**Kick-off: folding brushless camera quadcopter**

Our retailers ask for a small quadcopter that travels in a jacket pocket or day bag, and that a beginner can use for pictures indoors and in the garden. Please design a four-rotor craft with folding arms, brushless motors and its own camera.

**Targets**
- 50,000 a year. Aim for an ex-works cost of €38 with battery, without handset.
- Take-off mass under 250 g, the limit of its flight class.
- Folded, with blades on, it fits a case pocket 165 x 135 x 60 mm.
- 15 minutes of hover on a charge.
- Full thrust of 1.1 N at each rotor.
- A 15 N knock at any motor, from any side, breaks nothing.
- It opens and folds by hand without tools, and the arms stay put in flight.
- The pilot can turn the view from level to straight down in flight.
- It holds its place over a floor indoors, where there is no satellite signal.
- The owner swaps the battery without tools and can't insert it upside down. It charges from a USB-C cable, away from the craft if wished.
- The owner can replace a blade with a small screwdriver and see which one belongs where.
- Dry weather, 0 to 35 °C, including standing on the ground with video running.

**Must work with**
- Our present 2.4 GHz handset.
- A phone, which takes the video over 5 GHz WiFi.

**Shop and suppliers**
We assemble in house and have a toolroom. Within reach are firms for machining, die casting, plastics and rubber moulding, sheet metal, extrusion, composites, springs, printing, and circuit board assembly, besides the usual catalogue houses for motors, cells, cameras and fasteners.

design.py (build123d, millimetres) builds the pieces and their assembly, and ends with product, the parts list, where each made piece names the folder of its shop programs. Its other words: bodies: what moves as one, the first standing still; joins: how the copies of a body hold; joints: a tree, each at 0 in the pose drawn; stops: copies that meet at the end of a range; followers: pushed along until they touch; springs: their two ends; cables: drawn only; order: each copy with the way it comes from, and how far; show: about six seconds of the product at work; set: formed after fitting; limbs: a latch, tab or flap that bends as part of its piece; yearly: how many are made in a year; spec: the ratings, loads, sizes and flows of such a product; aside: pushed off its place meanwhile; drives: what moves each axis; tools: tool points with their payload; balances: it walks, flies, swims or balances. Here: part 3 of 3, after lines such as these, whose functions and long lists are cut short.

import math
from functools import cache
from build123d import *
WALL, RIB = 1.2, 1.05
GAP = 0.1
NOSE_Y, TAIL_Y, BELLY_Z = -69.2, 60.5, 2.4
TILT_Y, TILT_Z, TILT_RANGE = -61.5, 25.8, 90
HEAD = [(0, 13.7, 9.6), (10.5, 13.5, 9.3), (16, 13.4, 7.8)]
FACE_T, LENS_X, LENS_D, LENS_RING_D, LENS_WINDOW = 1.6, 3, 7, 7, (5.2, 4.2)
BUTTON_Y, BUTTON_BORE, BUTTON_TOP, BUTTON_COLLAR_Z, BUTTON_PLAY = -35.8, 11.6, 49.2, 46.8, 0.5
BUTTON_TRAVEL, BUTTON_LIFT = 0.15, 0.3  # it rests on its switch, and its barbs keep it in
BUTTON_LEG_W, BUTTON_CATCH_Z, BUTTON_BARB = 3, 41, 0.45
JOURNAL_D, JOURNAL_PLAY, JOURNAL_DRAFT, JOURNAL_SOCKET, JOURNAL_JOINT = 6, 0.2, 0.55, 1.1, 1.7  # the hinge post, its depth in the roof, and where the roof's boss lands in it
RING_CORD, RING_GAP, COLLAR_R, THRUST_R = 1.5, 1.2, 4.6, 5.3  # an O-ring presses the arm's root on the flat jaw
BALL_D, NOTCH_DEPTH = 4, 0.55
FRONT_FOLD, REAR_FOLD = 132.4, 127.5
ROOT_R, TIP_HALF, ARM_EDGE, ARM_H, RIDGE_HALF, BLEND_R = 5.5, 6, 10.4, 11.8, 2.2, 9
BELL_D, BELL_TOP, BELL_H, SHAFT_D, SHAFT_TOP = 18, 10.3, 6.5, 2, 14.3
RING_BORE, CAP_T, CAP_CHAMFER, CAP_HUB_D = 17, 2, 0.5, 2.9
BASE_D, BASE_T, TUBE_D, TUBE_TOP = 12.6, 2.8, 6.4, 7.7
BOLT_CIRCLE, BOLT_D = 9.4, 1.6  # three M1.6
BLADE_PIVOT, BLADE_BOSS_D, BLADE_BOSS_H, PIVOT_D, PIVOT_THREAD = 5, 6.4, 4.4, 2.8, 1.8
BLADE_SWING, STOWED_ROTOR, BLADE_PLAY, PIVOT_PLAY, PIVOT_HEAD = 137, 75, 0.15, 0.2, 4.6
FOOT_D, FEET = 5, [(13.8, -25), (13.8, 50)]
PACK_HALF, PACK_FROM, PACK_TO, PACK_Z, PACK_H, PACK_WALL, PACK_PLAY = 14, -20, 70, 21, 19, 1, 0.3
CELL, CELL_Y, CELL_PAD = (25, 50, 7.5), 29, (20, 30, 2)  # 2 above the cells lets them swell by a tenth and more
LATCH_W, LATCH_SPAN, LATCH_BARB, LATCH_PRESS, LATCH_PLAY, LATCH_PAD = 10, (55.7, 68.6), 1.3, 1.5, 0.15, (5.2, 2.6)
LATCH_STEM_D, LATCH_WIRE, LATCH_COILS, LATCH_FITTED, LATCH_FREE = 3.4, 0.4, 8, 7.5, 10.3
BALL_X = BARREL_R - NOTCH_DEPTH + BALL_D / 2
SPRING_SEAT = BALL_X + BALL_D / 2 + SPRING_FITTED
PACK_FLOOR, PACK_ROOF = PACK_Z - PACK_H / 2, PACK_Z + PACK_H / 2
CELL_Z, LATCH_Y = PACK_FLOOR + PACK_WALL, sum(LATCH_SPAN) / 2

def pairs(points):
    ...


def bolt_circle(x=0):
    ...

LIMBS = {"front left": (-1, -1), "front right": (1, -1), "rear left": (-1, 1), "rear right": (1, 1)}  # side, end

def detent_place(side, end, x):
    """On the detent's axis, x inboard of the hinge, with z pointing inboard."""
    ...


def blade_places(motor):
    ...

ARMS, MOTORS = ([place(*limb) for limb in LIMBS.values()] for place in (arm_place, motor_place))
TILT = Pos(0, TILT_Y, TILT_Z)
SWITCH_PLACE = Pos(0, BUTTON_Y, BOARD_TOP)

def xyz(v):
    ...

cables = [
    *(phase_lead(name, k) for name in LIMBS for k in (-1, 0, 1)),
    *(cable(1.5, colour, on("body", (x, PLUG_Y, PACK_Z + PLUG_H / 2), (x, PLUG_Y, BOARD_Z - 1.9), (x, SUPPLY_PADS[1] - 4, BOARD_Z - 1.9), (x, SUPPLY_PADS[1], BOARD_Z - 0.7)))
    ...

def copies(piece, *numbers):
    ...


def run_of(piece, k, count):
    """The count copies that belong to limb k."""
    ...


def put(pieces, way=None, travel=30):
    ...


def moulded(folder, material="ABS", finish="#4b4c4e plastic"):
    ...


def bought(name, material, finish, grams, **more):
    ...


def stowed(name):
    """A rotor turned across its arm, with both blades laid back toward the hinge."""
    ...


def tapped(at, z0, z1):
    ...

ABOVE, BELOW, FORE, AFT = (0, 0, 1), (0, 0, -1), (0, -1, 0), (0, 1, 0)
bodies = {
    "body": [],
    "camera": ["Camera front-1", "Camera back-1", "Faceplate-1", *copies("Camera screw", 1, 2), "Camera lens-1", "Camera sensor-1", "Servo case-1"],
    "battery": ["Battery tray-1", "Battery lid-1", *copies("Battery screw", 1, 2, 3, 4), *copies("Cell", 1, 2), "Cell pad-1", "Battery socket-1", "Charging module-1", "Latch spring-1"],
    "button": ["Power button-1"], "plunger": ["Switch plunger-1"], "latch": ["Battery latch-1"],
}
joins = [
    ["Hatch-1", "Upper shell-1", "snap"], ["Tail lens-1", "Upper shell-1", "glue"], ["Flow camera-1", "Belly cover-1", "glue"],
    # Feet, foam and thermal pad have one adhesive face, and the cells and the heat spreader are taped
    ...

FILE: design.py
joints = [
    {"name": "camera tilt", "type": "hinge", "on": "body", "moves": "camera", "at": xyz(TILT.position), "axis": [1, 0, 0], "range": [0, TILT_RANGE]},
    {"name": "battery slide", "type": "slide", "on": "body", "moves": "battery", "at": [0, CELL_Y, PACK_Z], "axis": [0, 1, 0], "range": [0, TAIL_Y - PACK_FROM + 2], "comes_out": True,
     "after": {"latch": LATCH_PRESS}, "holds_by": ["Battery latch-1", "Upper shell-1"]},
    # The latch catches by 1 mm, and its spring gives 3.3 N at rest and 5 N pressed
    {"name": "latch", "type": "slide", "on": "battery", "moves": "latch", "at": [0, LATCH_Y, PACK_ROOF - PACK_WALL], "axis": [0, 0, -1], "range": [0, LATCH_PRESS]},
    # The button lies on its switch, whose spring lifts it again
    {"name": "power button", "type": "slide", "on": "body", "moves": "button", "at": xyz(SWITCH_PLACE.position), "axis": [0, 0, -1], "range": [-BUTTON_LIFT, BUTTON_TRAVEL], "holds_by": "hand"},
    {"name": "power switch", "type": "slide", "on": "body", "moves": "plunger", "at": xyz(SWITCH_PLACE.position), "axis": [0, 0, -1], "range": [0, BUTTON_TRAVEL]},
]
stops = [{"joint": "power button", "at": -BUTTON_LIFT, "between": ["button leg left", "Upper shell-1"]}, {"joint": "power switch", "at": BUTTON_TRAVEL, "between": ["Switch plunger-1", "Power switch-1"]},
         {"joint": "battery slide", "at": 0, "between": ["Battery tray-1", "Lower shell-1"]},
         {"joint": "latch", "at": 0, "between": ["Battery latch-1", "Battery lid-1"]}, {"joint": "latch", "at": LATCH_PRESS, "between": ["Battery latch-1", "Battery tray-1"]}]
drives = [{"joint": "camera tilt", "by": ["Servo output-1", "Servo case-1"], "rated": 0.015, "peak": 0.03, "speed": 60}]
followers = [{"joint": "power switch", "between": ["Switch plunger-1", "Power button-1"], "toward": -1}]
springs = [{"copy": "Latch spring-1", "from": ["battery", [0, LATCH_Y, CELL_Z]], "to": ["latch", [0, LATCH_Y, CELL_Z + LATCH_FITTED]]}]
limb_steps, blade_steps = [], []
for k, (name, (side, end)) in enumerate(LIMBS.items()):
    n, motor, fold = k + 1, MOTORS[k], FRONT_FOLD if end < 0 else REAR_FOLD
    arm, ahead = f"{name.split()[0].capitalize()} arm {name.split()[1]}-1", name.replace("rear", "front")
    cover = f"Front arm cover-{n}" if end < 0 else f"Rear post-{n - 2}"
    stator, bell, ring, sleeve, spring, ball = (f"{piece}-{n}" for piece in ("Stator", "Motor bell", "Hinge ring", "Detent sleeve", "Detent spring", "Detent ball"))
    blade_screws, motor_screws, arm_screws = (run_of(piece, k, count) for piece, count in (("Blade screw", 2), ("Motor screw", 3), ("Arm screw", 3)))
    blades = run_of("Blade A" if side == end else "Blade B", int(end > 0), 2)
    bodies[f"{name} arm"] = [arm, cover, *arm_screws, stator, *motor_screws]
    bodies[f"{name} rotor"] = [bell, *blade_screws]
    bodies[f"{name} ball"] = [ball]
    joins += [[screw, stator, "glue"] for screw in motor_screws]  # thread locker
    if end > 0:
        joins.append([cover, arm, "glue"])  # solvent cement along lips and rim, clamped by the screws
    ball_at = detent_place(side, end, BALL_X).position
    # The detent holds an arm with about 0.08 N m, against 0.025 from rotor and wind. The greased O-ring presses its root with 30 N, which seats it up to 0.15 N m; full thrust gives 0.09
    # A rear arm folds only after the front arm on its side
    joints += [
        {"name": f"{name} fold", "type": "hinge", "on": "body", "moves": f"{name} arm", "at": xyz(ARMS[k].position + Vector(0, 0, ARM_H / 2)), "axis": [0, 0, -side * end], "range": [0, fold],
         "holds_by": [ball, arm], "after": stowed(name) if end < 0 else {**stowed(name), **stowed(ahead), f"{ahead} fold": FRONT_FOLD}},
        {"name": f"{name} rotor", "type": "hinge", "on": f"{name} arm", "moves": f"{name} rotor", "at": xyz(motor.position + Vector(0, 0, TUBE_TOP / 2)), "axis": [0, 0, side * end]},
        {"name": f"{name} detent", "type": "slide", "on": "body", "moves": f"{name} ball", "at": xyz(ball_at), "axis": [-side, 0, 0], "range": [0, NOTCH_DEPTH + GAP]},
    ]
    for j, (copy, place) in enumerate(zip(blades, blade_places(motor)), 1):
        bodies[f"{name} blade {j}"] = [copy]
        # A blade swings freely on its shoulder screw, and spin holds it out with 35 N
        joints.append({"name": f"{name} blade {j}", "type": "hinge", "on": f"{name} rotor", "moves": f"{name} blade {j}", "at": xyz(place.position + Vector(0, 0, BLADE_BOSS_H / 2)), "axis": [0, 0, side * end],
                       "range": [-BLADE_SWING, BLADE_SWING], "holds_by": "load"})
    stops += [{"joint": f"{name} fold", "at": 0, "between": [arm, "Upper shell-1" if end < 0 else "Lower shell-1"]},
              {"joint": f"{name} fold", "at": fold, "between": [arm if end < 0 else cover, "Upper shell-1" if end < 0 else "Lower shell-1"]}]
    # 2,400 rpm/V gives 4 mN m an ampere: 1.5 A steady, 2.5 A at the controller's limit. At 12,500 rpm a rotor takes 9.5 mN m and lifts 1.1 N
    drives.append({"joint": f"{name} rotor", "by": [stator, bell], "rated": 0.006, "peak": 0.01, "speed": 12500 * 6})
    followers.append({"joint": f"{name} detent", "between": [ball, arm], "toward": -1})
    springs.append({"copy": spring, "from": [f"{name} ball", xyz(detent_place(side, end, BALL_X + BALL_D / 2).position)], "to": ["body", xyz(detent_place(side, end, SPRING_SEAT).position)]})
    seat_piece, closing_piece = (arm, cover) if end < 0 else (cover, arm)
    limb_steps += [
        {"group": f"{name} arm", "steps": [put(seat_piece), put([stator, bell], ABOVE, 15), put(motor_screws, BELOW), put(closing_piece, BELOW, 20), put(arm_screws, BELOW, 15)]},
        {"group": f"{name} detent", "steps": [put(sleeve), put(spring, (side, 0, 0), 15), put(ball, (side, 0, 0), 8)]},
        *[put(f"@{name} arm", ABOVE), put(ring, ABOVE, 20)][::-end], put(f"@{name} detent", ABOVE),
    ]
    blade_steps += [put(blades, ABOVE, 10), put(blade_screws, ABOVE, 10)]
craft_steps = [
    put("Lower shell-1"), put("Pack sensor-1", ABOVE),
    {"group": "flight board", "steps": [put("Flight board-1"), put(["Power switch-1", "Switch plunger-1"], ABOVE, 10),
                                       put(["Link socket-1", "Port socket-1", "Port socket-2", "Servo socket-1", "Sensor socket-1"], ABOVE, 10)]},
    {"group": "motor board", "steps": [put("Motor board-1"), put(["Link socket-2", *run_of("Motor socket", 0, 4)], ABOVE, 10)]},
    {"group": "deck", "steps": [put("Deck-1"), put("@motor board", ABOVE, 15), put(run_of("Board screw", 1, 4), ABOVE, 10), put("Battery plug-1", BELOW, 15), put(copies("Plug screw", 1, 2), BELOW, 15)]},
    put("@deck", ABOVE), put(copies("Deck screw", 1, 2, 3, 4), ABOVE, 10), put("@flight board", ABOVE, 15), put(run_of("Board screw", 0, 4), ABOVE, 10),
    *limb_steps,
    {"group": "camera", "steps": [put("Camera front-1"), put(["Camera lens-1", "Camera sensor-1"], AFT), put(["Servo case-1", "Servo output-1"], AFT), put("Camera back-1", AFT, 15),
                                 put(copies("Camera screw", 1, 2), AFT, 15), put("Faceplate-1", FORE, 10)]},
    put("@camera", ABOVE),
    {"group": "roof", "steps": [put("Upper shell-1"), put("Tail lens-1", BELOW, 40), put("Barometer foam-1", BELOW, 40)]},
    put("@roof", ABOVE, 40), put([*run_of("Hinge screw", 0, 4), *run_of("Shell screw", 0, 4)], BELOW, 40), put("Hatch-1", ABOVE, 10), put("Power button-1", ABOVE, 15),
    {"group": "belly", "steps": [put("Belly cover-1"), put("Heat spreader-1", ABOVE, 10), put("Thermal pad-1", ABOVE, 10), put(["Video module-1", "Flow camera-1"], ABOVE, 10), put(copies("Board screw", 9, 10), ABOVE, 10)]},
    put("@belly", BELOW, 15), put(copies("Belly screw", 1, 2), BELOW, 10), put(run_of("Foot", 0, 4), BELOW, 10),
    *blade_steps,
]

MOTOR = "brushless outrunner motor 1503, 2400 rpm/V, 7.4 V 2.5 A, balanced, with ball bearings, leads and plug"
SERVO, CAMERA = "micro servo 2 g, 5 V, with horn", "camera module 720p, M7 lens"
TACT = "tactile switch PTS810, 1.6 N"
rotors = lambda degrees: {f"{name} rotor": degrees for name in LIMBS}
folds = lambda end, degrees: {f"{end} {side} fold": degrees for side in ("left", "right")}

product = {
    "name": "Folding brushless camera quadcopter",
    "yearly": 50000,
    "pieces": {
        "Lower shell": moulded("lower_shell"), "Upper shell": moulded("upper_shell"), "Hatch": moulded("hatch"), "Belly cover": moulded("belly_cover"), "Deck": moulded("deck"),
        "Power button": moulded("power_button", "PC", "#2b2b2d plastic"), "Tail lens": moulded("tail_lens", "PC", "clear"),
        "Front arm left": moulded("front_arm_left"), "Front arm right": moulded("front_arm_right"), "Front arm cover": moulded("front_arm_cover"),
        "Rear arm left": moulded("rear_arm_left"), "Rear arm right": moulded("rear_arm_right"), "Rear post": moulded("rear_post"),
        "Camera front": moulded("camera_front", finish="#3c3c3e plastic"), "Camera back": moulded("camera_back", finish="#3c3c3e plastic"), "Faceplate": moulded("faceplate", finish="#444446 plastic"),
        "Blade A": moulded("blade_a", "PA6", "#3a3735 plastic"), "Blade B": moulded("blade_b", "PA6", "#3a3735 plastic"),
        "Battery tray": moulded("battery_tray"), "Battery lid": moulded("battery_lid"), "Battery latch": moulded("battery_latch", "acetal (POM)"),
        "Detent sleeve": {**moulded("detent_sleeve", "acetal (POM)", "white plastic"), "set": True},
        "Detent spring": {"folder": "detent_spring", "material": "spring steel", "finish": "steel"}, "Latch spring": {"folder": "latch_spring", "material": "spring steel", "finish": "steel"},
        "Heat spreader": {"folder": "heat_spreader", "material": "aluminium 1050-H14", "finish": "aluminium"},
        "Flight board": {"folder": "flight_board", "material": "FR4", "finish": "black"}, "Motor board": {"folder": "motor_board", "material": "FR4", "finish": "black"},
        "Barometer foam": {"folder": "barometer_foam", "material": "foam", "finish": "black foam"}, "Cell pad": {"folder": "cell_pad", "material": "foam", "finish": "black foam"},
        "Stator": bought(MOTOR, "electrical steel M270-35A", "copper", 4.6, threads=[tapped(at, 0, BASE_T) for at in bolt_circle()]),
        "Motor bell": bought(MOTOR, "aluminium 6061-T6", "nickel", 3.3, threads=[tapped(at, BELL_TOP - CAP_T, BELL_TOP) for at in pairs([(BLADE_PIVOT, 0)])]),
        "Thermal pad": bought("thermal gap pad 14 x 18 x 1, 3 W/m K", "silicone", "#7f9bb5 rubber", 0.6),
        "Hinge ring": {"bought": f"ORING {JOURNAL_D}x{RING_CORD}"}, "Detent ball": {"bought": "BALL 4"}, "Foot": {"bought": f"FOOT {FOOT_D}x{BELLY_Z}"},
        "Blade screw": bought("propeller shoulder screw M1.6, shoulder 2.8 x 4.55, with locking patch", "bolt steel 23MnB4", "blackened steel", 0.35,
                              threads=[{"male": True, "d": BOLT_D, "pitch": 0.35, "from": [0, 0, 0], "to": [0, 0, -PIVOT_THREAD]}]),
        "Motor screw": {"bought": "ISO7045 M1.6x4"},
        **{name: {"bought": "TAPPING 1.7x6"} for name in ("Shell screw", "Hinge screw", "Deck screw", "Belly screw")},
        **{name: {"bought": "TAPPING 1.4x5"} for name in ("Arm screw", "Camera screw", "Plug screw", "Battery screw")}, "Board screw": {"bought": "TAPPING 1.4x4"},
        "Servo case": bought(SERVO, "ABS", "black plastic", 1.8), "Servo output": bought(SERVO, "acetal (POM)", "black plastic", 0.2),
        "Camera sensor": bought(CAMERA, "PC", "black plastic", 0.4), "Camera lens": bought(CAMERA, "glass", "#2a3a8c plastic", 0.2),
        "Flow camera": bought("optical flow camera module VGA", "PC", "black plastic", 0.5),
        "Pack sensor": bought("thermistor NTC 10 kohm, epoxy head, with two-core lead", "FR4", "black plastic", 0.05),
        "Sensor socket": bought("JST SH socket and plug, 2 ways", "PA6", "white plastic", 0.08),
        "Video module": bought("WiFi video module 5 GHz, 5 V 1.5 W", "FR4", "green plastic", 3),
        "Power switch": bought(TACT, "PA6-GF30", "steel", 0.08), "Switch plunger": bought(TACT, "PA6-GF30", "black plastic", 0.01),
        "Link socket": bought("JST SH socket and plug, 8 ways", "PA6", "white plastic", 0.2), "Port socket": bought("JST SH socket and plug, 4 ways", "PA6", "white plastic", 0.12),
        "Servo socket": bought("JST SH socket and plug, 3 ways", "PA6", "white plastic", 0.1), "Motor socket": bought("Molex Pico-EZmate socket and plug, 3 ways, 2.5 A", "PA6", "black plastic", 0.06),
        "Battery plug": bought("battery blade plug, 4 ways, 2.5 pitch, 7 A a blade", "PA6-GF30", "black plastic", 0.8),
        "Battery socket": bought("battery blade socket, 4 ways, 2.5 pitch, 7 A a blade", "PA6-GF30", "black plastic", 0.8),
        "Cell": bought("lithium polymer cell 752550, 3.7 V 900 mAh 15 C", "aluminium", "aluminium", 17),
        "Charging module": bought("2S protection and USB-C charging module, 15 A steady, 25 A trip, with 20 A fuse and thermistor", "FR4", "green plastic", 1.6),
    },
    "bodies": bodies, "joins": joins, "joints": joints, "stops": stops, "drives": drives, "followers": followers, "springs": springs, "cables": cables,
    # The button's legs bend in by half a millimetre as its barbs pass the well
    "limbs": [{"name": f"button leg {name}", "of": "Power button-1", "box": [[min(s * 4, s * 7), -BUTTON_LEG_W, BUTTON_CATCH_Z - 3], [max(s * 4, s * 7), BUTTON_LEG_W, BUTTON_TOP - WALL - GAP]],
               "at": [s * (BUTTON_BORE - BUTTON_PLAY - RIB) / 2, BUTTON_Y, BUTTON_TOP - WALL], "axis": [0, s, 0], "range": [0, 4]} for name, s in (("left", -1), ("right", 1))],
    "tools": [{"on": "Faceplate-1", "at": [LENS_X, TILT_Y - HEAD[2][0] - FACE_T, TILT_Z], "payload_kg": 0}],
    "balances": True,
    "order": [
        put("Battery tray-1"), put(["Cell-1", "Battery socket-1", "Charging module-1"], ABOVE, 20), put("Cell-2", ABOVE, 20), put("Cell pad-1", ABOVE, 10),
        put("Latch spring-1", ABOVE, 20), put("Battery latch-1", ABOVE, 15), put("Battery lid-1", ABOVE, 15), put(run_of("Battery screw", 0, 4), ABOVE, 15),
        # Craft and pack are built apart and slid together last; the tail wall presses the latch down by its ramp
        {"group": "craft", "steps": craft_steps}, {**put("@craft", FORE, 92), "aside": {"Battery latch-1": [0, 0, -LATCH_PRESS]}},
    ],
    "show": [
        {"move": {"power button": BUTTON_TRAVEL}, "seconds": 0.2}, {"move": {"power button": 0}, "seconds": 0.2},
        {"move": {**rotors(1080), "camera tilt": TILT_RANGE}, "seconds": 1.5, "steady": True}, {"move": {**rotors(2160), "camera tilt": 0}, "seconds": 1.5, "steady": True},
        {"move": {**{joint: value for name in LIMBS for joint, value in stowed(name).items()}, **rotors(2160 + STOWED_ROTOR)}, "seconds": 0.7},
        {"move": folds("front", FRONT_FOLD), "seconds": 1}, {"move": folds("rear", REAR_FOLD), "seconds": 1},
    ],
    "spec": {"grams": 170, "volts": 7.4, "watts": 22, "run_hours": 0.25,
             # Full thrust of each rotor; the arms are sized for a knock of 15 N at the motor
             "loads": [{"on": stator, "newtons": 1.1, "way": list(ABOVE)} for stator in copies("Stator", 1, 2, 3, 4)]},
}
